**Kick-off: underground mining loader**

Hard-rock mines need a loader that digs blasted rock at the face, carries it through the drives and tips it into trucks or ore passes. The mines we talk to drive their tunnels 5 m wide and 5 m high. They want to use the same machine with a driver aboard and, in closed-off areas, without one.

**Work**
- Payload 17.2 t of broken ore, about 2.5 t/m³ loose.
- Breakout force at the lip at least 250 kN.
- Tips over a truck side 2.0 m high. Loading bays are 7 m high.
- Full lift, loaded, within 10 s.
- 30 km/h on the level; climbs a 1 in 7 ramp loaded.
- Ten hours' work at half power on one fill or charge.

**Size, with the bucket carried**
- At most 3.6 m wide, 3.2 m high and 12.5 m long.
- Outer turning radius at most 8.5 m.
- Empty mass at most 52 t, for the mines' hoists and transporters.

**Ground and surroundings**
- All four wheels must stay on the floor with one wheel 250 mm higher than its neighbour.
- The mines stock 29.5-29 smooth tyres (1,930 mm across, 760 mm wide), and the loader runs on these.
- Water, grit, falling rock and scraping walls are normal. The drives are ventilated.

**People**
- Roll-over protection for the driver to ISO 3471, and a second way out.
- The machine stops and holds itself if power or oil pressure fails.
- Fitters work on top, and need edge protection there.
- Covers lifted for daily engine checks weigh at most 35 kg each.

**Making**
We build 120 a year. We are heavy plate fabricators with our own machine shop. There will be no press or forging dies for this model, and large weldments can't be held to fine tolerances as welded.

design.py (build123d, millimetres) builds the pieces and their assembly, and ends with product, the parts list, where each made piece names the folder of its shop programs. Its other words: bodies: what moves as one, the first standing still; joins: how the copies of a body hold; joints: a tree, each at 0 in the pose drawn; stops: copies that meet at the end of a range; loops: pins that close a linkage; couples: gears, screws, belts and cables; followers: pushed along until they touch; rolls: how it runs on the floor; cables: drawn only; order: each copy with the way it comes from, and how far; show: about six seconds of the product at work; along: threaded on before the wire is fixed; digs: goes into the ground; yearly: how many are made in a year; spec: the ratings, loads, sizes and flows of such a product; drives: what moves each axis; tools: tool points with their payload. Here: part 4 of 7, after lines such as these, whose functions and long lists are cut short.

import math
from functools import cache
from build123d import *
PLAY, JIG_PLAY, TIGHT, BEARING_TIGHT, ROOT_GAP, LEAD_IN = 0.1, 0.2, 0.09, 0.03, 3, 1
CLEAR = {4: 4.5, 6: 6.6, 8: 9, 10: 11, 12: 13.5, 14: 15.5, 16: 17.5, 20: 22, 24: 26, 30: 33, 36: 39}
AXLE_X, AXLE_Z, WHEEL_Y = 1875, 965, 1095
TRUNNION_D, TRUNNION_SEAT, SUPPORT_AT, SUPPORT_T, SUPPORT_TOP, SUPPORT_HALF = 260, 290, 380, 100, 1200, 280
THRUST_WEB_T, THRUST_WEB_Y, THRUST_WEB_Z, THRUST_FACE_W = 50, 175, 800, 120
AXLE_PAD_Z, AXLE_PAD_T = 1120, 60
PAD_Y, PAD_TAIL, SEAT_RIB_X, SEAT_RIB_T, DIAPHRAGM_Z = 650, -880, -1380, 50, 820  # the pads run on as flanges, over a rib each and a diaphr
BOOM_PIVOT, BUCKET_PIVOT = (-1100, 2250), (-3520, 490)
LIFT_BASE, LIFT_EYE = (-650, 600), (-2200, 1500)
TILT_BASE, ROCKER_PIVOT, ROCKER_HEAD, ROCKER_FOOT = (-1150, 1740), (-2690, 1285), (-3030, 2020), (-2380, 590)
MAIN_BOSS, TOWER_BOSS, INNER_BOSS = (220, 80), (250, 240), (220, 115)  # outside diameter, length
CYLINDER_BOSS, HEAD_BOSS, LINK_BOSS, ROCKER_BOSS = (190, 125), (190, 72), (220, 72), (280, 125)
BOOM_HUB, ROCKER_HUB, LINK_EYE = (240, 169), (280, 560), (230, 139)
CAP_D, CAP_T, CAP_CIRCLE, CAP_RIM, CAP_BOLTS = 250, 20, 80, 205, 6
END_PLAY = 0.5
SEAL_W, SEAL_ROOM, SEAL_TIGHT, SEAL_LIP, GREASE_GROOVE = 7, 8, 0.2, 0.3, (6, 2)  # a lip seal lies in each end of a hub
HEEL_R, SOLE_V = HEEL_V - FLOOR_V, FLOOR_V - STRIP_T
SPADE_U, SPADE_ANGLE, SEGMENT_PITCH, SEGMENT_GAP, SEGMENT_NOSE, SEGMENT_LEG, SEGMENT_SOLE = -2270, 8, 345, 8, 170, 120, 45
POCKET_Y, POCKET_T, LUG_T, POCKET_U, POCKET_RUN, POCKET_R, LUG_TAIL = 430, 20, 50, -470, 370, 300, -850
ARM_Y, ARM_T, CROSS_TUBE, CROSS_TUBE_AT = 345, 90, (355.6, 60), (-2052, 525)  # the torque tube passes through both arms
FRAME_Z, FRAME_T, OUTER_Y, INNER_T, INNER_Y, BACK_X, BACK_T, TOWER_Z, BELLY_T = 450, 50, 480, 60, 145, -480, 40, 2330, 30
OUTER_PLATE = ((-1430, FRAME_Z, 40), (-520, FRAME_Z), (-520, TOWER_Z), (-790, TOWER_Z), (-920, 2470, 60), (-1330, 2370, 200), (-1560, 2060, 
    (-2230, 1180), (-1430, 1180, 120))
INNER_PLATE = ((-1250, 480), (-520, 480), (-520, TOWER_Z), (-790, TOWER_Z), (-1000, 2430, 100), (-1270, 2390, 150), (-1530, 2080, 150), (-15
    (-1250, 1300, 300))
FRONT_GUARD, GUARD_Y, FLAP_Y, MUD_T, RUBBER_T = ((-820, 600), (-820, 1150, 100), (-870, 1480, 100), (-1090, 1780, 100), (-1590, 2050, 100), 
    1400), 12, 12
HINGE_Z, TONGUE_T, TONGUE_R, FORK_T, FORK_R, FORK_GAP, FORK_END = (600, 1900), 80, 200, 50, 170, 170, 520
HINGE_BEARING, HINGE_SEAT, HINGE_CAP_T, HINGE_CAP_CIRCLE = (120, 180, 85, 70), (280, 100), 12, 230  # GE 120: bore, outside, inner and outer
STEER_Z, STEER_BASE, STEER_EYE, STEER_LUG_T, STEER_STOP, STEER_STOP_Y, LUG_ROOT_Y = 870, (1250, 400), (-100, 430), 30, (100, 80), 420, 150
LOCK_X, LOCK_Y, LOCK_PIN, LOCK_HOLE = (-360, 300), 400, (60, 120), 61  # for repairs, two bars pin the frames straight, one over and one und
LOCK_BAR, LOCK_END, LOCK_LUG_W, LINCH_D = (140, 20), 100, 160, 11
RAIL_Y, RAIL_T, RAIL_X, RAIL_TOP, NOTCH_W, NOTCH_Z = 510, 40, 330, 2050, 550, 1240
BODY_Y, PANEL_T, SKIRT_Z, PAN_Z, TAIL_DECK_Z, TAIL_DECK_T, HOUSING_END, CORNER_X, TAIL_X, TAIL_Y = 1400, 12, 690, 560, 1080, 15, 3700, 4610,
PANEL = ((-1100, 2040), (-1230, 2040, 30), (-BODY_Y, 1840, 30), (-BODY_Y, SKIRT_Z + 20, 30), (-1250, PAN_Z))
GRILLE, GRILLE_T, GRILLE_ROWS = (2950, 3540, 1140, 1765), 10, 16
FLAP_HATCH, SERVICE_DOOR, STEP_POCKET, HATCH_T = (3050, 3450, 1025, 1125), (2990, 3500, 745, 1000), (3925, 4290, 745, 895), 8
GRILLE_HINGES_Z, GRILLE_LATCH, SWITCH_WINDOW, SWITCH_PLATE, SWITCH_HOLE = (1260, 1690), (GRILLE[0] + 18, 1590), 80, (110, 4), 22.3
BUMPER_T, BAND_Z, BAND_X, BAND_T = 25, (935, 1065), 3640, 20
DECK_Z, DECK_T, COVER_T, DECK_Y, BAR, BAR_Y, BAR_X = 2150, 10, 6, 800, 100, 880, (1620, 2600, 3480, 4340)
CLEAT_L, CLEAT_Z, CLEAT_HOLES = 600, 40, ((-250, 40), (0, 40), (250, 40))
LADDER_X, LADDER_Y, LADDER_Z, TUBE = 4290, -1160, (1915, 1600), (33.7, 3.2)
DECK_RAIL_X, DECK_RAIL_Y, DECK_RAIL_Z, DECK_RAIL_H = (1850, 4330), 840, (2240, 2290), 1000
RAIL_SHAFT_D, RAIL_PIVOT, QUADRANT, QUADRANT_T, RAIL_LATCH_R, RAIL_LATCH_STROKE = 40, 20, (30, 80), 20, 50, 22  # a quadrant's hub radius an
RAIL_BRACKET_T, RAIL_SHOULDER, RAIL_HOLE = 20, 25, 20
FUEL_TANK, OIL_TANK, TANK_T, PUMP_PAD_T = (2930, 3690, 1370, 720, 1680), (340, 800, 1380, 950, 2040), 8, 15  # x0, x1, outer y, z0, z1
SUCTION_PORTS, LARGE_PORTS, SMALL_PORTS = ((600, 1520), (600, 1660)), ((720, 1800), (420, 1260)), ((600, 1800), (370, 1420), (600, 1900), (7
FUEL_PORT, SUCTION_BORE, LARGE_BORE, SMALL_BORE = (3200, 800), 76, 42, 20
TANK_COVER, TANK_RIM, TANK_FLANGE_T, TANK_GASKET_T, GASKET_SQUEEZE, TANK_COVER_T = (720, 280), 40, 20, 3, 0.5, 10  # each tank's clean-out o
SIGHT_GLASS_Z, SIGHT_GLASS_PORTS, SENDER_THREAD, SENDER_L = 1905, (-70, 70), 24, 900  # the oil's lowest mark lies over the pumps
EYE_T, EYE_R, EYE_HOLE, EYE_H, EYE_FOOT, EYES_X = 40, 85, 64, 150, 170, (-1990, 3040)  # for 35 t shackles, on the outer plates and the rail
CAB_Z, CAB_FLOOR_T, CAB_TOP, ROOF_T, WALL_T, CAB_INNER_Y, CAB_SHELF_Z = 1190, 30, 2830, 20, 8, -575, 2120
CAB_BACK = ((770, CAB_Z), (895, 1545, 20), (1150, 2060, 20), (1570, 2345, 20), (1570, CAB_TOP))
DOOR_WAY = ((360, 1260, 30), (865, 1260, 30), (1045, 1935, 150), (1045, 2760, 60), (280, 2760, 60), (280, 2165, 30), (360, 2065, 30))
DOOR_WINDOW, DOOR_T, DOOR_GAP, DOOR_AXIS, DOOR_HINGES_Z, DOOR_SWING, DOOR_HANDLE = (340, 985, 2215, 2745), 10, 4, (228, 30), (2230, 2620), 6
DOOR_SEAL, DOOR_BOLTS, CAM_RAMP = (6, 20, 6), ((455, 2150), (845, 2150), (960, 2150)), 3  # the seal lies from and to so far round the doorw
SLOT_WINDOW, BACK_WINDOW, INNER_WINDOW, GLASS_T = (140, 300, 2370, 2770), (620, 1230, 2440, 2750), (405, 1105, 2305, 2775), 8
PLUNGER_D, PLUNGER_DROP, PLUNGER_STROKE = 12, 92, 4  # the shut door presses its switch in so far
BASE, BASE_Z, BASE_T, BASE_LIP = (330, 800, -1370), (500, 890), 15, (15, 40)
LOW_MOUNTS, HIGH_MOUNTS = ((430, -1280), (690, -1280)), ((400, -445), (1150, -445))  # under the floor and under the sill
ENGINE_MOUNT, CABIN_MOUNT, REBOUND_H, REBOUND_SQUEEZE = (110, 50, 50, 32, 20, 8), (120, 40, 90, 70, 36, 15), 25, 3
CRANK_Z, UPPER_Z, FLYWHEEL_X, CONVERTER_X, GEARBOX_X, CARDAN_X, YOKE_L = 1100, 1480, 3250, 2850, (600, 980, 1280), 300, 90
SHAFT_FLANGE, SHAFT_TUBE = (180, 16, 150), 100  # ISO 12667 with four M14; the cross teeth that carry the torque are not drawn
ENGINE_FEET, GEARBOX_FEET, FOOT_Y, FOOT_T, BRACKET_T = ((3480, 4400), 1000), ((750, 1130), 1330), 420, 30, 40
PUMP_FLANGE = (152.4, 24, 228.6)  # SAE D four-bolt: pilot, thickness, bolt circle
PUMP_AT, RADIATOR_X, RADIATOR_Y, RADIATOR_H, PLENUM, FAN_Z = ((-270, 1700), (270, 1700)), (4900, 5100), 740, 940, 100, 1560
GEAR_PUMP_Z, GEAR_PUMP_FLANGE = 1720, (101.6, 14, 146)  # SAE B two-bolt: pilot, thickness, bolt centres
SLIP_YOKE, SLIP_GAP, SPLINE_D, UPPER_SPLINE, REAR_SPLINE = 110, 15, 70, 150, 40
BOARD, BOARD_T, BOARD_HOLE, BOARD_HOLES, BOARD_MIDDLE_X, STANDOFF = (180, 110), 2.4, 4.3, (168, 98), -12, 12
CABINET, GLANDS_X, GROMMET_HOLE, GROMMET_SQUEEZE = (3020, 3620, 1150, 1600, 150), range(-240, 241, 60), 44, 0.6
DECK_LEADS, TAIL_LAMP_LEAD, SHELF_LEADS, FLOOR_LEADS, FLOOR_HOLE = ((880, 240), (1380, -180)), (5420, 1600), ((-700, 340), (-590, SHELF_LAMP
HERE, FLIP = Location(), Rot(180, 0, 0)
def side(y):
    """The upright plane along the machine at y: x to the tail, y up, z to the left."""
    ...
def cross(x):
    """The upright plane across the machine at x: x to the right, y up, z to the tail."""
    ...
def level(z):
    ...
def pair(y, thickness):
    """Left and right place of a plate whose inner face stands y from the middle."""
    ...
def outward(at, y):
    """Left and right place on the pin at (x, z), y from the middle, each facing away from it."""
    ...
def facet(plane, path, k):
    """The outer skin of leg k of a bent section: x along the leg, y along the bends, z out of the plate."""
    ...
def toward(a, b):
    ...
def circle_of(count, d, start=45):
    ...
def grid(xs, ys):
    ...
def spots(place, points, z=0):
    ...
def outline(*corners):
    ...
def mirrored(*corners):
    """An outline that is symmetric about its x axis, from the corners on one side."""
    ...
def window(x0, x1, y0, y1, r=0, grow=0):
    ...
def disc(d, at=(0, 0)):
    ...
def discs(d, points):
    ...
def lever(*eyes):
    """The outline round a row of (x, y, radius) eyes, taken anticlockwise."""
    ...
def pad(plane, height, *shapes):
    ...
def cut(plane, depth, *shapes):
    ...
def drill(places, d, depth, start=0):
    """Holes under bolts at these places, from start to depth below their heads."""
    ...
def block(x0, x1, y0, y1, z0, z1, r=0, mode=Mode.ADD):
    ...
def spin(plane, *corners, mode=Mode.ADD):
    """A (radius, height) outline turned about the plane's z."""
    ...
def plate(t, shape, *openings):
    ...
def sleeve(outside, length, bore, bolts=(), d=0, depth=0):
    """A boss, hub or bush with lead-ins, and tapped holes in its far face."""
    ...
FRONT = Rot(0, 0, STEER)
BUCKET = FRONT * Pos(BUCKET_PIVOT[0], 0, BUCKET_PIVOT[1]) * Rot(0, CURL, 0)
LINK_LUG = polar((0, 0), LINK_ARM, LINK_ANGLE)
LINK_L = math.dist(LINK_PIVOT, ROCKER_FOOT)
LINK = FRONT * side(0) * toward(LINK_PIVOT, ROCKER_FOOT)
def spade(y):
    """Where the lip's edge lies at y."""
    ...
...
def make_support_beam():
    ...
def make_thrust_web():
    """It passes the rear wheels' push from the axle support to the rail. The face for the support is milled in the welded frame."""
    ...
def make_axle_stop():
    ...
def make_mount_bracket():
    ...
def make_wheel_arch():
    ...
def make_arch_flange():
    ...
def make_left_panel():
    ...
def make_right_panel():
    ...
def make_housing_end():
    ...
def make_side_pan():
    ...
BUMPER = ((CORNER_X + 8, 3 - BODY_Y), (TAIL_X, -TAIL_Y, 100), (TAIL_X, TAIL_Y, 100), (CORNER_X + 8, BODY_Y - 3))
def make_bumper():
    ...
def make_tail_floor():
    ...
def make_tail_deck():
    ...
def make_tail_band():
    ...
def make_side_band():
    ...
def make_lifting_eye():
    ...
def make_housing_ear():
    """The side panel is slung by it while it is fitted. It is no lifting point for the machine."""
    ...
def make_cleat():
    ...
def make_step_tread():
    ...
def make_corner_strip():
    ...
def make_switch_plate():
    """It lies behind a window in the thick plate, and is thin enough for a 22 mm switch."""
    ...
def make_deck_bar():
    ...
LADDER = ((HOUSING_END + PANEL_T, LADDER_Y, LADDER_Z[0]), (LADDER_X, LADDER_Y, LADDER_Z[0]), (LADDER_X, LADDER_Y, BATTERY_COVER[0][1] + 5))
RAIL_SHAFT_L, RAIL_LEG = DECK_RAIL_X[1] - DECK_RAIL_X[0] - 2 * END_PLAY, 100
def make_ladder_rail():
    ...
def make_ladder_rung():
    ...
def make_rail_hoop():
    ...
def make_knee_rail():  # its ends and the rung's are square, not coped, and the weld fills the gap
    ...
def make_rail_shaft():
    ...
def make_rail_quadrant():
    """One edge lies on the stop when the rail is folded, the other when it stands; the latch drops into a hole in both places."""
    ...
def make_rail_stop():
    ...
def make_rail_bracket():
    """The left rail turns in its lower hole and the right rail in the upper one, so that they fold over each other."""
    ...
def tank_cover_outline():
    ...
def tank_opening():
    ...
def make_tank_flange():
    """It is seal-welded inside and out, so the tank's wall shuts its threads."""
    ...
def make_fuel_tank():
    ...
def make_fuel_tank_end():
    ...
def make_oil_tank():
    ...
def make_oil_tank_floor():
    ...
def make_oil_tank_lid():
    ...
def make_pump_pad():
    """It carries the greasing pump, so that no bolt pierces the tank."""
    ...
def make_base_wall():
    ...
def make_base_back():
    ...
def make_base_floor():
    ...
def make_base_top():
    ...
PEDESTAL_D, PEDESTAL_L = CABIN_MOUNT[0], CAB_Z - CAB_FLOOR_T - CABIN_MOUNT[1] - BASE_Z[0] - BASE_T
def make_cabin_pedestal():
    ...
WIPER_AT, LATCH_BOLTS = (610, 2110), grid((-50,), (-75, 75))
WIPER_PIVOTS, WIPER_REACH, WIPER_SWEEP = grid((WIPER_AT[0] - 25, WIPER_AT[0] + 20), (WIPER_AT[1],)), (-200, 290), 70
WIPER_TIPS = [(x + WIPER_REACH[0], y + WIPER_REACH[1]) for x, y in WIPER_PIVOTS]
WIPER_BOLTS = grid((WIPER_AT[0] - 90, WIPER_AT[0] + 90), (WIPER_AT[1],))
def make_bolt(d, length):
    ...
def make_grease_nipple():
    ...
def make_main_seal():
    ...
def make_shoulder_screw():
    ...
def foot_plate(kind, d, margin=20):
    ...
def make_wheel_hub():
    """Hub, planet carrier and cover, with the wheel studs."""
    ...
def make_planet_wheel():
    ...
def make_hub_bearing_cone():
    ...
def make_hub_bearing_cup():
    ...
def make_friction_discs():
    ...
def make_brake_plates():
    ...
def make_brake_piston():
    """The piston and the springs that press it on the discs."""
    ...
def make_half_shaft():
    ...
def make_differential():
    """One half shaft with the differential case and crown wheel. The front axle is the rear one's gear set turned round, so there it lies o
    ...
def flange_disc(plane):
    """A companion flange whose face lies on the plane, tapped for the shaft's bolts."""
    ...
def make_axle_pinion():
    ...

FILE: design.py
def unit_feet(xs, z, root):
    for x in xs:
        for s in (-1, 1):
            block(x - 70, x + 70, *sorted((s * root, s * (FOOT_Y + 60))), z, z + FOOT_T, 15)
    cut(level(z), FOOT_T, *discs(ENGINE_MOUNT[2] + 1, grid(xs, (-FOOT_Y, FOOT_Y))))


def along(x0, x1, d, y, z, mode=Mode.ADD):
    extrude(cross(x0) * disc(d, (y, z)), x1 - x0, mode=mode)


def make_engine():
    x, z = FLYWHEEL_X, CRANK_Z
    with BuildPart() as part:
        along(x, x + 150, 570, 0, z)
        pad(cross(x + 150), 1150, outline((-190, z - 470, 40), (190, z - 470, 40), (240, z - 150), (240, z + 100), (180, z + 250), (180, z + 620), (160, z + 760, 50),
            (-160, z + 760, 50), (-180, z + 620), (-180, z + 250), (-240, z + 100), (-240, z - 150)))
        unit_feet(*ENGINE_FEET, 200)
        block(x + 200, x + 1250, -290, -170, z + 480, z + 600, 30)  # inlet manifold
        along(x + 200, x + 1250, 110, 225, z + 520)  # exhaust manifold
        along(x + 600, x + 900, 230, 340, z + 500)  # turbocharger
        block(x + 700, x + 880, -100, 400, z + 760, z + 930, 30)  # its inlet elbow
        block(x + 720, x + 860, 280, 400, z + 580, z + 760, 30)
        along(x + 260, x + 600, 130, -280, z + 130)  # starter
        along(x + 1000, x + 1240, 170, -255, z + 260)  # alternator
        for k in range(3):
            pad(Pos(x + 700 + 120 * k, -285, z - 60), 240, disc(108))  # filters
        along(x, x + 130, 511.2, 0, z, Mode.SUBTRACT)  # SAE 1 pilot
        along(x, x + 1300, 110 + PLAY, 0, z, Mode.SUBTRACT)
        drill(CONVERTER_BOLTS, 10, 45, 20)
    return part.part


def make_crankshaft():
    with BuildPart() as part:
        spin(cross(FLYWHEEL_X) * Pos(0, CRANK_Z), (0, 40), (240, 40), (240, 129.5), (55, 129.5), (55, 1300.5), (160, 1300.5), (160, 1370), (0, 1370))
        cut(cross(FLYWHEEL_X + 40), 50, window(-35, 35, CRANK_Z - 35, CRANK_Z + 35))  # drive spline
    return part.part


def make_converter():
    with BuildPart() as part:
        spin(cross(CONVERTER_X) * Pos(0, CRANK_Z), (0, 0), (220, 0), (250, 180), (250, 380), (285, 380), (285, 400), (255.5, 400), (255.5, 410), (235, 410), (235, 190),
            (0, 190))
        pad(cross(CONVERTER_X), 160, outline((-215, CRANK_Z), (215, CRANK_Z), (390, 1600, 60), (390, 1820, 80), (-390, 1820, 80), (-390, 1600, 60)))
        cut(cross(CONVERTER_X + 40), 80, disc(390, (0, CRANK_Z)) + disc(390, (0, UPPER_Z)))
        along(CONVERTER_X + 40, FLYWHEEL_X, 90 + PLAY, 0, CRANK_Z, Mode.SUBTRACT)
        along(CONVERTER_X, CONVERTER_X + 40, 80 + PLAY, 0, UPPER_Z, Mode.SUBTRACT)
        drill(CONVERTER_BOLTS, CLEAR[10], 20)
        drill(PUMP_BOLTS, 20, PUMP_FLANGE[1] + 38, PUMP_FLANGE[1])
        drill(PUMPS, PUMP_FLANGE[0], 12)
        drill(GEAR_PUMP_BOLTS, 12, GEAR_PUMP_FLANGE[1] + 28, GEAR_PUMP_FLANGE[1])
        drill([GEAR_PUMP], GEAR_PUMP_FLANGE[0], 12)
    return part.part


def make_converter_wheel():
    with BuildPart() as part:
        spin(cross(CONVERTER_X) * Pos(0, CRANK_Z), (0, 40.5), (189.9, 40.5), (189.9, 119.5), (45, 119.5), (45, 192), (225, 192, 70), (225, 400, 70), (60, 400), (60, 440),
            (0, 440))
        pad(cross(FLYWHEEL_X + 40), 45, window(-35, 35, CRANK_Z - 35, CRANK_Z + 35))
    return part.part


def make_converter_output():
    with BuildPart() as part:
        spin(cross(CONVERTER_X) * Pos(0, UPPER_Z), (0, -20), (40, -20), (40, 40.5), (189.9, 40.5), (189.9, 119.5), (0, 119.5))
        flange_disc(FLANGES[1])
    return part.part


def make_gearbox():
    x0, x1, x2 = GEARBOX_X
    with BuildPart() as part:
        pad(cross(x0), x1 - x0, lever((0, AXLE_Z, 212), (0, UPPER_Z, 360)))
        along(x1, x2, 540, 0, UPPER_Z + 40)
        block(x0 + 60, x2 - 60, -150, 150, UPPER_Z + 280, UPPER_Z + 430, 20)  # shift valves
        unit_feet(*GEARBOX_FEET, 150)
        cut(cross(x0 + 50), 280, disc(670, (0, UPPER_Z)) + disc(378, (0, AXLE_Z)))
        along(x0 + 50, x2, 80 + PLAY, 0, UPPER_Z, Mode.SUBTRACT)
        along(x0, x1, 80 + PLAY, 0, AXLE_Z, Mode.SUBTRACT)
    return part.part


def make_gearbox_input():
    with BuildPart() as part:
        spin(cross(GEARBOX_X[0]) * Pos(0, UPPER_Z), (0, 50.5), (330, 50.5), (330, 150), (200, 150), (200, 329.5), (40, 329.5), (40, GEARBOX_X[2] + 20 - GEARBOX_X[0]),
            (0, GEARBOX_X[2] + 20 - GEARBOX_X[0]))
        flange_disc(FLANGES[0])
    return part.part


def make_gearbox_output():
    with BuildPart() as part:
        along(CARDAN_X + YOKE_L + 20, GEARBOX_X[1] + 20, 80, 0, AXLE_Z)
        along(GEARBOX_X[0] + 50.5, GEARBOX_X[0] + 150, 369.8, 0, AXLE_Z)
        along(GEARBOX_X[0] + 150, GEARBOX_X[0] + 329.5, 120, 0, AXLE_Z)
        for k in (2, 4):
            flange_disc(FLANGES[k])
    return part.part


def shaft_flange(plane):
    pad(plane, SHAFT_FLANGE[1], disc(SHAFT_FLANGE[0]) - discs(CLEAR[14], SHAFT_BOLTS))


def shaft_end(end):
    """A flange yoke on a shaft that runs straight, its universal joint drawn as one with it."""
    shaft_flange(end)
    for turn in (0, 90):
        pad(end * level(YOKE_L - 10) * Rot(0, 0, turn) * Rot(90, 0, 0) * level(-80), 160, disc(56))


def shaft_tube(length, spline):
    """One end of a shaft with its tube. The slip yoke's spline is drawn plain"""
    end = length - SLIP_YOKE - SLIP_GAP
    with BuildPart() as part:
        pad(level(SHAFT_FLANGE[1]), end - SHAFT_FLANGE[1], disc(SHAFT_TUBE))
        shaft_end(HERE)
        drill([level(end)], SPLINE_D, spline + SLIP_GAP)
    return part.part


def slip_yoke(spline):
    with BuildPart() as part:
        pad(level(SHAFT_FLANGE[1]), SLIP_YOKE - SHAFT_FLANGE[1], disc(SHAFT_TUBE))
        pad(level(SLIP_YOKE), SLIP_GAP + spline, disc(SPLINE_D))
        shaft_end(HERE)
    return part.part


def make_upper_shaft():
    return shaft_tube(UPPER_SHAFT_L, UPPER_SPLINE)


def make_upper_slip_yoke():
    return slip_yoke(UPPER_SPLINE)


def make_rear_shaft():
    return shaft_tube(REAR_SHAFT_L, REAR_SPLINE)


def make_rear_slip_yoke():
    return slip_yoke(REAR_SPLINE)


def make_front_shaft():
    with BuildPart() as part:
        pad(HERE, FRONT_SHAFT_L, disc(90))
        shaft_end(HERE)
        flange_disc(level(FRONT_SHAFT_L))
    return part.part


def make_carrier_bearing():
    with BuildPart() as part:
        pad(HERE, 25, window(-130, 130, -130, 130, 30))
        pad(HERE, 50, disc(190))
        cut(HERE, 50, disc(90 + PLAY), *discs(CLEAR[16], CARRIER_BOLTS))
    return part.part


def yoke_ears(plane, reach):
    """Two ears round the cross's journals on the plane's z, rooted reach away along its x."""
    for z in (-85, 58):
        pad(plane * level(z), 27, mirrored((reach, 34), (-32, 30, 28)) - disc(36 + PLAY))


def make_flange_yoke():
    with BuildPart() as part:
        yoke_ears(HERE, YOKE_L - SHAFT_FLANGE[1])
        shaft_flange(cross(YOKE_L) * FLIP)
    return part.part


def make_cardan_cross():
    with BuildPart() as part:
        for plane in (HERE, side(0)):
            pad(plane * level(-85), 170, disc(36))
            pad(plane * level(-57), 114, disc(44))
    return part.part


def slip_half(section):
    with BuildPart() as part:
        yoke_ears(side(0), 75)
        pad(cross(75), 20, window(-85, 85, -34, 34))
        spin(Rot(0, 90, 0), (0, 75), (55, 75), *section)
    return part.part


def make_slip_sleeve():
    return slip_half(((55, 400), (35 + PLAY / 2, 400), (35 + PLAY / 2, 110), (0, 110)))


def make_slip_shaft():
    return slip_half(((55, 110), (35, 110), (35, 420), (0, 420)))


def make_piston_pump():
    with BuildPart() as part:
        pad(HERE, -10, disc(PUMP_FLANGE[0] - PLAY))
        pad(HERE, PUMP_FLANGE[1], window(-102, 102, -102, 102, 20) - discs(CLEAR[20], circle_of(4, PUMP_FLANGE[2])))
        pad(HERE, 350, disc(180))
        block(-45, 45, -100, 100, 130, 350, 10)  # port plate
    return part.part


def make_gear_pump():
    """Two sections on one shaft and one inlet: the near one for the fan, the far one for the brakes."""
    pilot, t, centres = GEAR_PUMP_FLANGE
    with BuildPart() as part:
        pad(HERE, -9, disc(pilot - PLAY))
        pad(HERE, t, lever((-centres / 2, 0, 15), (0, -62, 5), (centres / 2, 0, 15), (0, 62, 5)) + disc(124) - discs(CLEAR[12], circle_of(2, centres, 0)))
        block(-55, 55, -62, 62, t, 290, 25)
    return part.part


def make_main_valve():
    with BuildPart() as part:
        foot_plate("valve", 16, 25)
        for k in range(4):
            block(-138 + 70 * k, -72 + 70 * k, -130, 130, FOOT_PLATE, 150, 8)
            pad(Pos(-105 + 70 * k, -200, 85) * Rot(-90, 0, 0), 400, disc(48))
    return part.part


def boxed(kind, d, half_x, half_y, height, r=10):
    with BuildPart() as part:
        foot_plate(kind, d, 2 * d)
        block(-half_x, half_x, -half_y, half_y, FOOT_PLATE, height, r)
    return part.part


def make_steering_valve():
    return boxed("block", 12, 60, 90, 110)


def make_brake_valve():
    return boxed("block", 12, 60, 80, 90)


def make_brake_charger():
    with BuildPart() as part:
        add(boxed("charger", 12, 150, 70, 100))
        for x in (-92, 92):
            spin(Pos(x, 0, 100), (0, 0), (25, 0), (25, 20), (87, 45, 50), (87, 290, 70), (0, 290))
    return part.part


def make_release_pump():
    with BuildPart() as part:
        add(boxed("block", 12, 60, 60, 100))
        spin(level(100), (0, 0), (57, 0), (57, 190, 12), (0, 190))
    return part.part


def make_control_module():
    return boxed("module", 8, 105, 70, 50, 20)


def make_grease_divider():
    return boxed("small", 8, 22, 45, 50, 4)


def make_door_switch():
    with BuildPart() as part:
        add(boxed("small", 8, 20, 20, 110, 4))
        drill([PLUNGER_AT], PLUNGER_D + PLAY, 26)
    return part.part


def make_door_plunger():
    r, tip = PLUNGER_D / 2, WALL_T + DOOR_GAP
    with BuildPart() as part:
        spin(HERE, (0, -22), (r, -22), (r, tip, 3), (0, tip))
    return part.part

def make_air_conditioner():
    with BuildPart() as part:
        add(boxed("conditioner", 10, 180, 185, 220, 25))
        cut(level(220), -6, disc(280))  # the condenser's fan
    return part.part


def make_suction_valve():
    """An elbow with a shut-off flap; the hose leaves along x."""
    with BuildPart() as part:
        extrude(disc(120), 125)
        pad(level(70) * Rot(0, 90, 0), 75, disc(90))
        pad(level(125), 10, lever((0, 0, 20), (-45, 0, 8)))
        cut(HERE, 112, disc(SUCTION_BORE))
        cut(level(70) * Rot(0, 90, 0), 75, disc(SUCTION_BORE - 4))
    return part.part


def make_large_socket():
    return sleeve(70, 30, LARGE_BORE)


def make_small_socket():
    return sleeve(50, 30, SMALL_BORE)


def make_tank_cock():
    with BuildPart() as part:
        add(sleeve(44, 70, SMALL_BORE))
        pad(Pos(0, 18, 40) * Rot(-90, 0, 0), 14, lever((0, 0, 10), (70, 0, 6)))
    return part.part


def make_laser_scanner():
    with BuildPart() as part:
        add(boxed("scanner", 10, 70, 65, 90))
        spin(level(90), (0, 0), (50, 0), (62, 70), (62, 90, 10), (0, 90))
    return part.part


def make_aerial():
    with BuildPart() as part:
        foot_plate("aerial", 8, 16)
        spin(HERE, (0, 0), (38, 0), (30, 90, 20), (0, 90))
    return part.part


def strapped_drum(kind, d, half, nose):
    """A drum that lies along y on its bracket."""
    with BuildPart() as part:
        foot_plate(kind, 12, 24)
        block(-d / 4, d / 4, -half + nose, half - nose, 0, d / 3)
        spin(Pos(0, 0, d / 2 + 15) * Rot(90, 0, 0), (0, -half), (d / 2, -half, nose), (d / 2, half, nose), (0, half))
    return part.part


def make_accumulator():
    with BuildPart() as part:
        add(strapped_drum("accumulator", 170, 290, 70))
        block(-40, 40, -370, -285, 60, 140, 6)  # safety block
    return part.part


def make_oil_filter():
    return strapped_drum("filter", 130, 170, 30)


def drum_on_saddles(kind, d, half, reach):
    with BuildPart() as part:
        foot_plate(kind, 12, 24)
        block(-reach, reach, -d / 4, d / 4, 0, d / 3)
        spin(Pos(0, 0, d / 2 + 20) * Rot(0, 90, 0), (0, -half), (d / 2, -half, 30), (d / 2, half, 30), (0, half))
    return part.part


def make_air_cleaner():
    with BuildPart() as part:
        add(drum_on_saddles("cleaner", 330, 300, 220))
        block(-130, 130, -110, 110, 290, 360, 25)  # the element comes out sideways, under this cover
    return part.part


def make_exhaust_purifier():
    with BuildPart() as part:
        add(drum_on_saddles("exhaust", 500, 370, 270))
        pad(Pos(100, 200, 270) * Rot(-90, 0, 0), 230, disc(150) - disc(140))  # the outlet blows to the right
    return part.part


def make_grease_pump():
    with BuildPart() as part:
        add(boxed("grease", 10, 105, 90, 130))
        spin(level(130), (0, 0), (90, 0), (90, 200, 20), (0, 200))
    return part.part


def make_filler():
    with BuildPart() as part:
        spin(HERE, (0, -30), (39.5, -30), (39.5, 0), (46, 0), (46, 40), (55, 40), (55, 70, 10), (0, 70))
    return part.part


def make_tank_gasket():
    """It is drawn at its free thickness; the cover squeezes it."""
    return plate(TANK_GASKET_T, tank_cover_outline(), tank_opening(), *discs(CLEAR[10], TANK_BOLTS))


def make_level_gauge():
    with BuildPart() as part:
        block(-30, 30, -105, 105, 0, 25, 12)
        block(-14, 14, -85, 85, 10, 25, 12, Mode.SUBTRACT)
        cut(HERE, 10, *discs(SMALL_BORE, grid((0,), SIGHT_GLASS_PORTS)))
    return part.part


def make_gauge_glass():
    with BuildPart() as part:
        block(-14, 14, -85, 85, 16, 23, 12)
    return part.part


def make_level_sender():
    with BuildPart() as part:
        extrude(outline(*circle_of(6, 32 / math.cos(math.pi / 6), 0)), 14)
        spin(HERE, (0, -SENDER_L), (8, -SENDER_L), (8, -14), (SENDER_THREAD / 2, -14), (SENDER_THREAD / 2, 45), (0, 45))
    return part.part


def make_suction_strainer():
    """Its mesh is drawn plain"""
    with BuildPart() as part:
        foot_plate("strainer", 10, 15)
        extrude(disc(104), 330)
        cut(HERE, 325, disc(SUCTION_BORE))
    return part.part


def make_horn():
    with BuildPart() as part:
        add(boxed("alarm", 8, 45, 30, 25))
        spin(level(25), (0, 0), (48, 0), (48, 35, 8), (20, 45), (0, 45))
    return part.part


def make_reversing_alarm():
    return boxed("alarm", 8, 50, 35, 75)


def make_beacon():
    with BuildPart() as part:
        foot_plate("alarm", 8, 16)
        spin(HERE, (0, 0), (52, 0), (52, 30), (47, 30), (44, 100, 20), (0, 100))
    return part.part


def make_tail_lamp():
    with BuildPart() as part:
        block(-38, 38, -30, 30, 0, 32, 12)
        drill(spots(FLIP, LAMP_BOLTS), 8, 22)
    return part.part


def make_extinguisher():
    """It lies in a quick-release bracket."""
    with BuildPart() as part:
        foot_plate("extinguisher", 8, 30)
        block(-30, 30, -180, 150, 0, 40)
        spin(Pos(0, 0, 95) * Rot(-90, 0, 0), (0, -230), (80, -230, 25), (80, 170, 60), (18, 180), (18, 245), (0, 245))
    return part.part


def make_battery():
    with BuildPart() as part:
        add(boxed("battery", 10, 259, 120, 230))
        pad(level(230), 18, *discs(19, grid((-210,), (-70, 70))))
    return part.part


def make_cooler_pack():
    """Radiator, charge-air and oil coolers in one frame; a plenum spreads the fan's draught over all three."""
    half, fan = (RADIATOR_X[1] - RADIATOR_X[0]) / 2, FAN_Z - TAIL_TOP
    back, frame = half + PLENUM, (-RADIATOR_Y, RADIATOR_Y, FOOT_PLATE, RADIATOR_H)
    with BuildPart() as part:
        foot_plate("radiator", 12, 24)
        pad(cross(-half), half + back, window(*frame, 40))
        cut(cross(-half), 25, *(window(y, y + 420, 80, 870) for y in (-680, -210, 260)))
        cut(cross(half), PLENUM - 4, window(*frame, 36, -4))
        pad(cross(back), 110, disc(800, (0, fan)))
        cut(cross(half), PLENUM + 110, disc(780, (0, fan)))
        pad(cross(back + 110), 12, window(-398, 398, fan - 30, fan + 30))
        along(back + 110, back + 230, 130, 0, fan)  # hydraulic fan motor
        block(back + 130, back + 210, -40, 40, fan + 40, fan + 130, 6)  # its proportional valve
        along(back + 110, back + 190, 30 + PLAY, 0, fan, Mode.SUBTRACT)
    return part.part


def make_cooling_fan():
    with BuildPart() as part:
        spin(HERE, (0, 20), (110, 20), (110, 108), (15, 108), (15, 188), (0, 188))
        for k in range(8):
            pad(level(62) * Rot(0, 0, 45 * k) * Rot(28, 0, 0), 6, mirrored((90, 45), (372, 72, 20)))
    return part.part


def make_cabinet():
    x, y, depth = (CABINET[1] - CABINET[0]) / 2, (CABINET[3] - CABINET[2]) / 2, CABINET[4]
    with BuildPart() as part:
        foot_plate("cabinet", 12, 20)
        block(-x, x, -y, y, 0, depth, 10)
        block(12 - x, x - 12, 12 - y, y - 12, 15, depth, mode=Mode.SUBTRACT)
        cut(Pos(0, -y, 70) * Rot(-90, 0, 0), 12, *discs(GROMMET_HOLE, grid(GLANDS_X, (0,))))
        drill(CABINET_TAPS[8], 8, 15)
        drill(CABINET_TAPS[4], 4, 15)
        drill(CABINET_TAPS[6], 6, 20)
    return part.part


LID_BOLTS = grid((6 - (CABINET[1] - CABINET[0]) / 2, (CABINET[1] - CABINET[0]) / 2 - 6), (-150, 150))
CABINET_TAPS = {8: spots(Pos(-110, 0, 15), FEET["module"]), 4: spots(Pos(170, 0, 15), BOARD_SCREWS), 6: spots(level(CABINET[4]), LID_BOLTS)}


def make_cabinet_lid():
    x, y = (CABINET[1] - CABINET[0]) / 2, (CABINET[3] - CABINET[2]) / 2
    return plate(3, window(-x, x, -y, y, 10, 4), *discs(CLEAR[6], LID_BOLTS))


def make_board_spacer():
    return plate(STANDOFF, disc(8), disc(BOARD_HOLE))


def grommet(hole, length, *bores):
    """Its collar lies under z = 0; the shank is squeezed into the hole."""
    r = (hole + GROMMET_SQUEEZE) / 2
    with BuildPart() as part:
        spin(HERE, (0, -3), (r + 4, -3), (r + 4, 0), (r, 0), (r, length - 2), (r - 1, length), (0, length))
        cut(level(-3), length + 3, *bores)
    return part.part


def gland(lead):
    return grommet(GROMMET_HOLE, 12, disc(lead + JIG_PLAY))


def make_large_gland():
    return gland(16)


def make_medium_gland():
    return gland(10)


def make_small_gland():
    return gland(8)


def make_edge_grommet():
    return grommet(GROMMET_HOLE, 12, disc(28))


def make_floor_grommet():
    return grommet(FLOOR_HOLE, CAB_FLOOR_T, *discs(8 + JIG_PLAY, ((0, 15), (15, 0), (-15, -15))))


def make_main_fuse():
    return boxed("fuse", 8, 55, 25, 45)


def make_board_fuse():
    return boxed("fuse", 8, 55, 20, 40)


def make_conditioner_fuse():
    return boxed("fuse", 8, 55, 22, 42)


def make_pump_fuse():
    return boxed("fuse", 8, 55, 21, 42)


def make_lamp():
    with BuildPart() as part:
        block(-55, 55, -55, 55, 0, 60, 25)
        block(-48, 48, -48, 48, 52, 60, 20, Mode.SUBTRACT)
        drill(spots(FLIP, LAMP_BOLTS), 8, 25)
    return part.part


def make_lamp_lens():
    with BuildPart() as part:
        block(-48, 48, -48, 48, 52, 68, 20)
    return part.part


def switch_block(half_x, half_y, depth):
    """It screws on the neck of a switch, behind the panel."""
    with BuildPart() as part:
        block(-half_x, half_x, -half_y, half_y, -depth, 0, 4)
        drill([HERE], 22, 16)
    return part.part


def make_contact_block():
    return switch_block(20, 16, 45)


def make_isolator_block():
    return switch_block(35, 35, 60)


NECK_L = SWITCH_PLATE[1] + 14


def panel_switch(head, rise):
    with BuildPart() as part:
        spin(HERE, (0, -NECK_L), (11, -NECK_L), (11, 0), (15, 0), (15, 11), (9, 11), (9, 20), (head / 2, 20), (head / 2, rise, 8), (0, rise))
    return part.part


def make_stop_button():
    return panel_switch(40, 39)


def make_main_switch():
    return panel_switch(60, 32)


def make_seat():
    """It is drawn at half its stroke, and 25 from the rear end of its slide."""
    with BuildPart() as part:
        foot_plate("seat", 10)
        block(-95, 95, -110, 110, 0, 380, 30)
        block(-215, 215, -230, 220, 380, 490, 80)
        pad(Pos(0, -175, 470) * Rot(94, 0, 0), 60, outline((-205, 0, 40), (205, 0, 40), (205, 380, 300), (130, 720, 90), (-130, 720, 90), (-205, 380, 300)))
        for x in (-220, 220):  # armrests with the two joysticks
            block(x - 35, x + 35, -225, 160, 680, 740, 25)
            spin(Pos(x, 120, 740), (0, 0), (12, 0), (12, 50), (24, 70), (20, 150, 15), (0, 150))
        block(-215, 215, -120, -72, 490, 493)  # lap belt with its buckle and reel
        block(-30, 30, -126, -66, 490, 508, 8)
        block(-232, -205, -135, -60, 405, 493, 8)
    return part.part


def make_pedals():
    with BuildPart() as part:
        foot_plate("pedals", 10)
        block(-100, 100, -80, 70, 0, FOOT_PLATE)
        for x in (-110, 20):
            pad(cross(x), 90, outline((-70, 5), (70, 5), (90, 130), (70, 140)))
    return part.part


def make_console():
    """The 7 inch display, the switches and the cabin's stop button."""
    with BuildPart() as part:
        add(boxed("console", 8, 205, 70, 70, 20))
        cut(level(70), -3, window(-170, -15, -45, 45))
        spin(Pos(140, 0, 70), (0, 0), (12, 0), (12, 20), (20, 20), (20, 39, 8), (0, 39))
        pad(level(70), 8, *discs(22, grid((25, 70), (-35, 35))))
    return part.part


def make_door_glass():
    return plate(GLASS_T, window(*DOOR_WINDOW, 54.5, -25.5))


def make_slot_glass():
    return plate(GLASS_T, window(*SLOT_WINDOW, 40, 20))


def make_back_glass():
    return plate(GLASS_T, window(BACK_WINDOW[2] - CAB_BACK[3][1], BACK_WINDOW[3] - CAB_BACK[3][1], *BACK_WINDOW[:2], 60, 20))


def make_inner_glass():
    return plate(GLASS_T, window(*INNER_WINDOW, 48, -12))


def make_escape_gasket():
    """The second way out: with its rip cord pulled, a hand pushes the pane out of the wall."""
    with BuildPart() as part:
        pad(HERE, -4, window(*INNER_WINDOW, 70, 10))
        pad(HERE, WALL_T + 4, window(*INNER_WINDOW, 60 + GROMMET_SQUEEZE / 2, GROMMET_SQUEEZE / 2))
        cut(level(-4), WALL_T + 8, window(*INNER_WINDOW, 40, -20))
        cut(HERE, GLASS_T, window(*INNER_WINDOW, 48, -12))
    return part.part


def make_door_seal():
    """The shut door squeezes it by a third. Its hollow is not drawn"""
    near, far, height = DOOR_SEAL
    return plate(height, offset(outline(*DOOR_WAY), far).face(), offset(outline(*DOOR_WAY), near).face())


def make_grille_hinge():
    """The grille is bolted shut; its hinge is drawn as one piece"""
    with BuildPart() as part:
        pad(Pos(12, -45, GRILLE_T + 2) * Rot(-90, 0, 0), 90, disc(20))
        block(-28, 8, -40, -2, GRILLE_T, GRILLE_T + 6)
        block(16, 75, -50, 50, 0, GRILLE_T, 8)
        cut(HERE, GRILLE_T, *discs(CLEAR[10], HINGE_LEAF_BOLTS))
    return part.part


def make_grille_latch():
    with BuildPart() as part:
        spin(HERE, (0, -22), (5, -22), (5, 0), (14, 0), (14, 14), (0, 14))
        block(-30, 30, -7, 7, 12, 26, 5)
    return part.part


def wiper_studs(points):
    pad(level(35), 10 + 2 * PLAY, *discs(12, points))
    pad(level(45 + 2 * PLAY), 4, *discs(18, points))


def make_wiper_motor():
    x, y = WIPER_AT
    with BuildPart() as part:
        pad(HERE, FOOT_PLATE, window(x - 110, x + 110, y - 25, y + 25, 8) - discs(CLEAR[8], WIPER_BOLTS))
        block(x - 70, x + 70, y - 65, y + 60, 0, 35, 10)
        wiper_studs(WIPER_PIVOTS)
    return part.part


def make_wiper_arm():
    return plate(10, lever((0, 0, 13), (*WIPER_REACH, 10)), *discs(12 + PLAY, ((0, 0), WIPER_REACH)))


def make_wiper_blade():
    (left, z), (right, _) = WIPER_TIPS
    with BuildPart() as part:
        block(left - 12, right + 12, z - 14, z + 14, 20, 35, 8)
        block(left + 10, left + 25, z - 135, z + 220, GLASS_T, 25)
        wiper_studs(WIPER_TIPS)
    return part.part


def make_hinge_post():
    with BuildPart() as part:
        spin(HERE, (0, -75), (12.5, -75, 10), (12.5, 0), (7, 0), (7, 45), (0, 45))
        block(-60, -5, 0, DOOR_AXIS[1], -65, -5)
    return part.part


def make_hinge_sleeve():
    with BuildPart() as part:
        spin(HERE, (7.05, 0), (12.5, 0), (12.5, 75, 10), (0, 75), (0, 47), (7.05, 47))
        block(8, 62, 4, DOOR_AXIS[1] - DOOR_GAP - DOOR_T, 5, 65)
    return part.part


def make_latch_dish():
    with BuildPart() as part:
        pad(HERE, 6, outline((-75, -100, 20), (20, -100, 20), (75, 100, 20), (-75, 100, 20)) - discs(CLEAR[6], LATCH_BOLTS))
        pad(HERE, -DOOR_T, disc(29))
        cut(level(6), -20, disc(16 + PLAY))
    return part.part


def make_latch_handle():
    with BuildPart() as part:
        spin(HERE, (0, -LATCH_DEPTH), (14, -LATCH_DEPTH), (14, -DOOR_T - PLAY), (8, -DOOR_T - PLAY), (8, 6 + PLAY), (18, 6 + PLAY), (18, 45), (0, 45))
        pad(level(25), 20, lever((0, 0, 18), (-45, -130, 14)))
        pad(level(-LATCH_DEPTH), 1 - CAM_T, window(-6, 6, -6, 6))
        drill([level(-LATCH_DEPTH - CAM_T) * FLIP], 8, 24)
    return part.part


def make_latch_cam():
    with BuildPart() as part:
        arm = lever((0, 0, 16), (145, 35, 12))
        pad(level(CAM_RAMP), CAM_T - CAM_RAMP, arm)
        extrude(level(CAM_RAMP) * arm, -CAM_RAMP, taper=65)  # its ramp draws the door onto the seal
        pad(HERE, CAM_RAMP, disc(28))
        pad(level(CAM_T), 14, lever((40, 10, 10), (100, 24, 10)))  # inside grip
        cut(HERE, CAM_T - 1, window(-6, 6, -6, 6, 0, PLAY / 2))
        cut(HERE, CAM_T, disc(CLEAR[8]))
    return part.part


# ======== Assembly

def bolts(d, length, places):
    return [p * make_bolt(d, length) for p in places]


def copies(piece, places):
    return [p * piece for p in places]


def within(frame, places):
    return [frame * p for p in places]


def strut(plane, base, eye):
    """The places of a cylinder's barrel and rod between two pins."""
    barrel = plane * toward(base, eye)
    return barrel, barrel * Pos(math.dist(base, eye), 0)


LEFT_RIGHT = (HERE, Rot(0, 0, 180))
UPRIGHT = [Plane((0, 0, 0), (1, 0, 0), (0, 0, s)).location for s in (1, -1)]
EAR = facet(cross(0), PANEL, 1) * Pos(0, HOUSING_END + PANEL_T) * Rot(90, 0, 0)
BUCKET_PINS = within(BUCKET, outward((0, 0), POCKET_Y + MAIN_BOSS[1]))
HINGE_PINS = [level(z + MAIN_PIN_L / 2) for z in HINGE_Z]
BASE_PINS = within(FRONT, [*outward(LIFT_BASE, BOSS_OUT + CYLINDER_BOSS[1]), outward(TILT_BASE, BASE_PIN_L / 2)[0]])
ROD_PINS = within(FRONT, outward(LIFT_EYE, ARM_Y + ROD_PIN_L / 2))
LINK_PINS = [FRONT * outward(at, LINK_PIN_L / 2)[0] for at in (ROCKER_HEAD, ROCKER_FOOT)] + [BUCKET * outward(LINK_LUG, LINK_PIN_L / 2)[0]]
FRONT_LUGS = [FRONT * Pos(STEER_EYE[0], s * STEER_EYE[1]) for s in (-1, 1)]
REAR_LUGS = [Pos(STEER_BASE[0], s * STEER_BASE[1]) * Rot(0, 0, -90 * s) for s in (-1, 1)]
STEER_PINS = [p * level(STEER_Z + STEER_PIN_L / 2) for p in REAR_LUGS + FRONT_LUGS]
BOOM_PINS = within(FRONT, outward(BOOM_PIVOT, BOSS_IN - INNER_BOSS[1]))
BOOM_CAPS = [p * level(BOOM_PIN_L) for p in BOOM_PINS]
ROCKER_SHAFT = FRONT * side(ROCKER_SHAFT_L / 2) * Pos(*ROCKER_PIVOT)
ROCKER_CAPS = [ROCKER_SHAFT * end for end in (level(ROCKER_SHAFT_L), FLIP)]
LIFTS = [strut(FRONT * side(y), LIFT_BASE, LIFT_EYE) for y in (-ARM_Y, ARM_Y)]
LIFTS = [(a * FLIP, b) for a, b in LIFTS]
TILTS = strut(FRONT * side(0), TILT_BASE, ROCKER_HEAD)
STEERS = [strut(level(STEER_Z), *ends) for ends in STEER_ENDS]
STEERS = [(a * turn, b) for (a, b), turn in zip(STEERS, (FLIP, HERE))]
HINGE_SEATS = [FRONT * level(z + HINGE_BEARING[3] / 2 - HINGE_SEAT[1]) for z in HINGE_Z]
SEGMENTS = {k: BUCKET * Pos(spade(k * SEGMENT_PITCH), k * SEGMENT_PITCH, SOLE_V) for k in range(-4, 5)}
SUPPORTS = [cross(x) * Pos(0, AXLE_Z) for x in SUPPORTS_X]
TRUNNIONS = [SUPPORTS[0] * level(SUPPORT_T) * Rot(0, 180, 0), SUPPORTS[1]]
THRUST_WEBS = [Plane((x, 0, (SUPPORT_TOP + THRUST_WEB_Z) / 2), (0, s, 0), (facing, 0, 0)).location * level(-THRUST_WEB_T) for x, facing in zip(THRUST_WEBS_X, (1, -1))
    for s in (-1, 1)]
BOOM_HUBS, LINK_EYES = within(FRONT, outward(BOOM_PIVOT, HUB_Y) + outward(BUCKET_PIVOT, HUB_Y)), spots(LINK, ((0, 0), (LINK_L, 0)), -LINK_EYE[1] / 2)
ROCKER_HUB_AT = FRONT * side(ROCKER_HUB[1] / 2) * Pos(*ROCKER_PIVOT)
PIN_GUARDS = within(BUCKET, outward((0, 0), POCKET_Y + LUG_T))
STOW_LUGS = [LOCK_STOWED * Pos(s * LOCK_L / 2, 0) * Rot(0, 0, 90) for s in (1, -1)]
LOCK_SAG = (LOCK_HOLE - LOCK_PIN[0]) / 2 + PLAY
LOCK_PINS = [level(-LOCK_SAG) * p * level(FORK_T + LOCK_BAR[1]) for p in STOW_LUGS]
TANK_WALL, DECK_HALVES = side(RAIL_Y), [[Pos(a, 0, DECK_Z), Pos(b, 0, DECK_Z) * LEFT_RIGHT[1]] for a, b in zip(BAR_X, BAR_X[1:])]
RAILS = [Pos(x - s * END_PLAY, s * DECK_RAIL_Y, z) * Rot(0, 0, turn) for s, x, z, turn in zip((-1, 1), DECK_RAIL_X, DECK_RAIL_Z, (0, 180))]
WIPER_ARMS = spots(DOOR_FACE, WIPER_PIVOTS, 35 + PLAY)
RAIL_ENDS, QUADRANTS = (Rot(0, -90, 0), Pos(RAIL_SHAFT_L, 0) * Rot(0, 90, 0)), (cross(0), cross(RAIL_SHAFT_L - QUADRANT_T))
RAIL_STOPS = [cross(x) * Pos(s * DECK_RAIL_Y, z) for x in (DECK_RAIL_X[0], DECK_RAIL_X[1] - QUADRANT_T) for s, z in zip((-1, 1), DECK_RAIL_Z)]
RAIL_LATCHES = [cross(RAIL_BRACKETS_X[1] + RAIL_BRACKET_T) * Pos(s * DECK_RAIL_Y, z + RAIL_LATCH_R) for s, z in zip((-1, 1), DECK_RAIL_Z)]
RAIL_BRACKETS = [cross(x) * Pos(y, 0) for x, y in grid(RAIL_BRACKETS_X, (-DECK_RAIL_Y, DECK_RAIL_Y))]
LAMPS = {"boom": within(FRONT, HOOP_LAMPS), "shelf": [FRONT * SHELF_LAMP], "cabin": CAB_LAMPS, "tail": TAIL_LAMPS}


def keeper_bolts(pins, flange, points):
    return [b for p in pins for b in spots(p, points, flange[1])]


def nipples(places):
    return copies(make_grease_nipple(), places)


def sunk(places, length):
    return [p * level(-length) for p in places]


def cap_bolts(caps):
    return [b for p in caps for b in spots(p, CAP_HOLES + CAP_RIM_HOLES, CAP_T)]


def raised(places, height):
    return sunk(places, -height)


def hub_ends(hubs, length):
    """The places of the two seals in each hub, lips outward."""
    return [p * end for p in hubs for end in (level(SEAL_W) * FLIP, level(length - SEAL_W))]


def lamp_bolts(places, t):
    return [b for p in places for b in spots(p * FLIP, LAMP_BOLTS, t)]


if __name__ == "__main__":
    main_boss, tapped_main_boss, tower_boss, cylinder_boss, tapped_cylinder_boss = make_main_boss(), make_tapped_main_boss(), make_tower_boss(), make_cylinder_boss(), make_tapped_cylinder_boss()
    link_boss, tapped_link_boss, main_bush, pin_cap, main_seal = make_link_boss(), make_tapped_link_boss(), make_main_bush(), make_pin_cap(), make_main_seal()
    hub, planet, cone, cup, friction, plates, piston = make_wheel_hub(), make_planet_wheel(), make_hub_bearing_cone(), make_hub_bearing_cup(), make_friction_discs(), make_brake_plates(), make_brake_piston()
    half, differential, pinion, yoke, spider = make_half_shaft(), make_differential(), make_axle_pinion(), make_flange_yoke(), make_cardan_cross()
    lamp, lens, module, scanner = make_lamp(), make_lamp_lens(), make_control_module(), make_laser_scanner()
    main_keeper, cylinder_keeper, steering_keeper = make_main_keeper(), make_cylinder_keeper(), make_steering_keeper()
    main_pin, link_pin, steering_pin, grommet_ring = make_main_pin(), make_link_pin(), make_steering_pin(), make_edge_grommet()
    deck_bar_piece, rail_stop, rail_shaft, rail_hoop, knee_rail = make_deck_bar(), make_rail_stop(), make_rail_shaft(), make_rail_hoop(), make_knee_rail()
    cleat, tread, lock_lug, switch_plate, tank_cock = make_cleat(), make_step_tread(), make_lock_lug(), make_switch_plate(), make_tank_cock()
    lifting_eye, quadrant, shoulder_screw = make_lifting_eye(), make_rail_quadrant(), make_shoulder_screw()
    assembly = Compound(children=[
        # Rear frame, welded
        HERE * make_left_rail(),  # Left rail-1
        *copies(make_fork_plate(), [level(z) for z in FORKS_Z[:3]]),  # Fork plate
        level(FORKS_Z[3]) * make_top_fork_plate(),  # Top fork plate-1
        *copies(make_fork_web(), [cross(FORK_END - 30) * Pos(0, z + FORK_T) for z in FORKS_Z[::2]]),  # Fork web
        HERE * make_bulkhead(),  # Bulkhead-1
        level(FRAME_Z) * make_rear_belly(),  # Rear belly-1
        level(PAN_Z) * make_engine_belly(),  # Engine belly-1
        *copies(make_support_beam(), [Pos(x + SUPPORT_T / 2, 0, SUPPORT_TOP) for x in SUPPORTS_X]),  # Support beam
        HERE * make_right_rail(),  # Right rail-1
        *copies(make_hinge_boss(), [level(z - MAIN_PIN_L / 2) for z in HINGE_Z]),  # Hinge boss
        *copies(make_tapped_hinge_boss(), [level(z + FORK_GAP / 2) for z in HINGE_Z]),  # Tapped hinge boss
        *copies(make_rear_lug(), [p * level(z) for z in STEER_LUGS_Z for p in REAR_LUGS]),  # Rear lug
        *copies(make_thrust_web(), THRUST_WEBS),  # Thrust web
        *copies(make_axle_stop(), [p * Pos(AXLE_X, 0) for p in pair(RAIL_Y, RAIL_T)]),  # Axle stop
        *copies(make_mount_bracket(), [m * level(-BRACKET_T) for m in MOUNTS]),  # Mount bracket
        Pos(*HIGH_MOUNTS[1], FORKS_Z[3]) * make_cabin_bracket(),  # Cabin bracket-1
        *copies(make_suction_valve(), spots(TANK_WALL, SUCTION_PORTS)),  # Suction valve
        *copies(make_large_socket(), spots(TANK_WALL, LARGE_PORTS)),  # Large socket
        *copies(make_small_socket(), spots(TANK_WALL, SMALL_PORTS)),  # Small socket
        TANK_WALL * Pos(*FUEL_PORT) * tank_cock,  # Tank cock-1
        *copies(make_wheel_arch(), [HERE, Pos(0, RAIL_OUT + BODY_Y, 0)]),  # Wheel arch
        *copies(make_arch_flange(), pair(BODY_Y, MUD_T)),  # Arch flange
        *copies(make_side_pan(), [HERE, Pos(0, RAIL_OUT - PANEL[-1][0] - 9, 0)]),  # Side pan
        level(SKIRT_Z) * make_tail_floor(),  # Tail floor-1
        HERE * make_bumper(),  # Bumper-1
        HERE * make_fuel_tank(),  # Fuel tank-1
        *copies(make_fuel_tank_end(), [cross(FUEL_TANK[0]), cross(FUEL_TANK[1] - TANK_T)]),  # Fuel tank end
        Pos(FILLERS[0]) * make_filler(),  # Filler-1
        Pos(DRAINS[0]) * FLIP * tank_cock,  # Tank cock-2
        *copies(make_housing_end(), [cross(HOUSING_END), cross(HOUSING_END + PANEL_T) * Rot(0, 180, 0)]),  # Housing end
        HERE * make_left_panel(),  # Left panel-1
        HERE * make_right_panel(),  # Right panel-1
        MAIN_SWITCH * level(-SWITCH_PLATE[1]) * switch_plate,  # Switch plate-1
        level(TAIL_DECK_Z) * make_tail_deck(),  # Tail deck-1
        HERE * make_tail_band(),  # Tail band-1
        *copies(make_side_band(), pair(BODY_Y, BAND_T)),  # Side band
        *copies(make_housing_ear(), [EAR, Pos(2 * HOUSING_END + PANEL_T, 0) * LEFT_RIGHT[1] * EAR]),  # Housing ear
        *copies(lifting_eye, [p * Pos(EYES_X[1], RAIL_TOP) for p in pair(RAIL_Y, EYE_T)]),  # Lifting eye

        *copies(cleat, [p * level(-20) for p in CLEATS]),  # Cleat
        HERE * make_ladder_rail(),  # Ladder rail-1
        cross(LADDER[0][0]) * Pos(LADDER_Y, LADDER_Z[1]) * make_ladder_rung(),  # Ladder rung-1
        *copies(make_rail_bracket(), RAIL_BRACKETS[:2]),  # Rail bracket
        *copies(rail_stop, RAIL_STOPS[:2]),  # Rail stop
        *copies(tread, pair(BODY_Y, 8)),  # Step tread
        *copies(tread, [level(BAND_Z[1] - STEP_POCKET[2]) * p for p in pair(BODY_Y + BAND_T, 8)]),  # Step tread
        *copies(make_corner_strip(), [facet(HERE, BUMPER, k) * Pos(s, 0) for k, s in ((0, math.dist(BUMPER[0], BUMPER[1][:2]) - 120), (2, 120))]),  # Corner strip
        level(OIL_TANK[3]) * make_oil_tank_floor(),  # Oil tank floor-1
        HERE * make_oil_tank(),  # Oil tank-1
        level(OIL_TANK[4] - 12) * make_oil_tank_lid(),  # Oil tank lid-1
        GREASE_PUMP * level(-PUMP_PAD_T) * make_pump_pad(),  # Pump pad-1
        Pos(FILLERS[1]) * make_filler(),  # Filler-2
        Pos(DRAINS[1]) * FLIP * tank_cock,  # Tank cock-3
        *copies(make_tank_flange(), TANK_HATCHES),  # Tank flange
        SIGHT_GLASS * make_level_gauge(),  # Level gauge-1
        SIGHT_GLASS * make_gauge_glass(),  # Gauge glass-1
        *copies(lock_lug, STOW_LUGS),  # Lock lug
        PROP_STOWED * Pos(0, -CLEAT_Z) * cleat,  # Cleat-4
        level(BASE_Z[0]) * make_base_floor(),  # Base floor-1
        HERE * make_base_wall(),  # Base wall-1
        cross(BASE[1] - 12) * make_base_back(),  # Base back-1
        HERE * make_base_top(),  # Base top-1
        *copies(make_cabin_pedestal(), sunk(CAB_MOUNTS[:2], PEDESTAL_L)),  # Cabin pedestal
        # Front frame, welded
        FRONT * make_back_plate(),  # Back plate-1
        FRONT * level(FRAME_Z) * make_front_belly(),  # Front belly-1
        *copies(make_inner_plate(), within(FRONT, pair(INNER_Y, INNER_T))),  # Inner plate
        FRONT * cross(INNER_PLATE[0][0]) * make_front_web(),  # Front web-1
        *copies(make_inner_boss(), BOOM_PINS),  # Inner boss
        *copies(cylinder_boss, within(FRONT, [*outward(LIFT_BASE, BOSS_IN - CYLINDER_BOSS[1]), outward(TILT_BASE, BASE_PIN_L / 2 - CYLINDER_BOSS[1])[1]])),  # Cylinder boss
        *copies(tapped_cylinder_boss, [BASE_PINS[2] * level(-CYLINDER_BOSS[1])]),  # Tapped cylinder boss
        *copies(make_outer_plate(), within(FRONT, pair(OUTER_Y, FRAME_T))),  # Outer plate
        *copies(tapped_cylinder_boss, [p * level(-CYLINDER_BOSS[1]) for p in BASE_PINS[:2]]),  # Tapped cylinder boss
        *copies(tower_boss, within(FRONT, outward(BOOM_PIVOT, BOSS_OUT))),  # Tower boss
        *copies(make_axle_pad(), [FRONT * Pos(-AXLE_X, 0, AXLE_PAD_Z) * p for p in (HERE, level(AXLE_PAD_T) * FLIP)]),  # Axle pad
        FRONT * cross(SEAT_RIB_X) * make_diaphragm(),  # Diaphragm-1
        *copies(make_seat_rib(), within(FRONT, [cross(SEAT_RIB_X), cross(SEAT_RIB_X + SEAT_RIB_T) * Rot(0, 180, 0)])),  # Seat rib
        *copies(make_tongue(), [FRONT * level(z - TONGUE_T / 2 - 15) for z in HINGE_Z]),  # Tongue
        *copies(make_hinge_seat(), HINGE_SEATS),  # Hinge seat
        *copies(make_steering_stop(), spots(FRONT * BACK_FACE, grid((-STEER_STOP_Y, STEER_STOP_Y), (FORKS_Z[1] + FORK_T / 2,)))),  # Steering stop
        *copies(make_front_lug(), [p * level(z) * turn for z in STEER_LUGS_Z for p, turn in zip(FRONT_LUGS, (level(STEER_LUG_T) * FLIP, HERE))]),  # Front lug
        FRONT * make_left_mudguard(),  # Left mudguard-1
        FRONT * make_right_mudguard(),  # Right mudguard-1
        *copies(make_guard_gusset(), [FRONT * Pos(FRONT_GUARD[0][0], s * FRAME_Y, z) * p for z in (800, 1100) for s, p in zip((1, -1), UPRIGHT)]),  # Guard gusset
        FRONT * level(TOWER_Z) * make_tower_shelf(),  # Tower shelf-1
        *copies(lifting_eye, [FRONT * p * toward(OUTER_PLATE[7][:2], OUTER_PLATE[6][:2]) * Pos(EYES_X[0] - OUTER_PLATE[7][0] + 35, 0) for p in pair(OUTER_Y + 5, EYE_T)]),  # Lifting eye
        FRONT * make_scanner_stand(),  # Scanner stand-1
        FRONT * Pos(LOCK_X[0], LOCK_Y, FORKS_Z[3]) * lock_lug,  # Lock lug-3
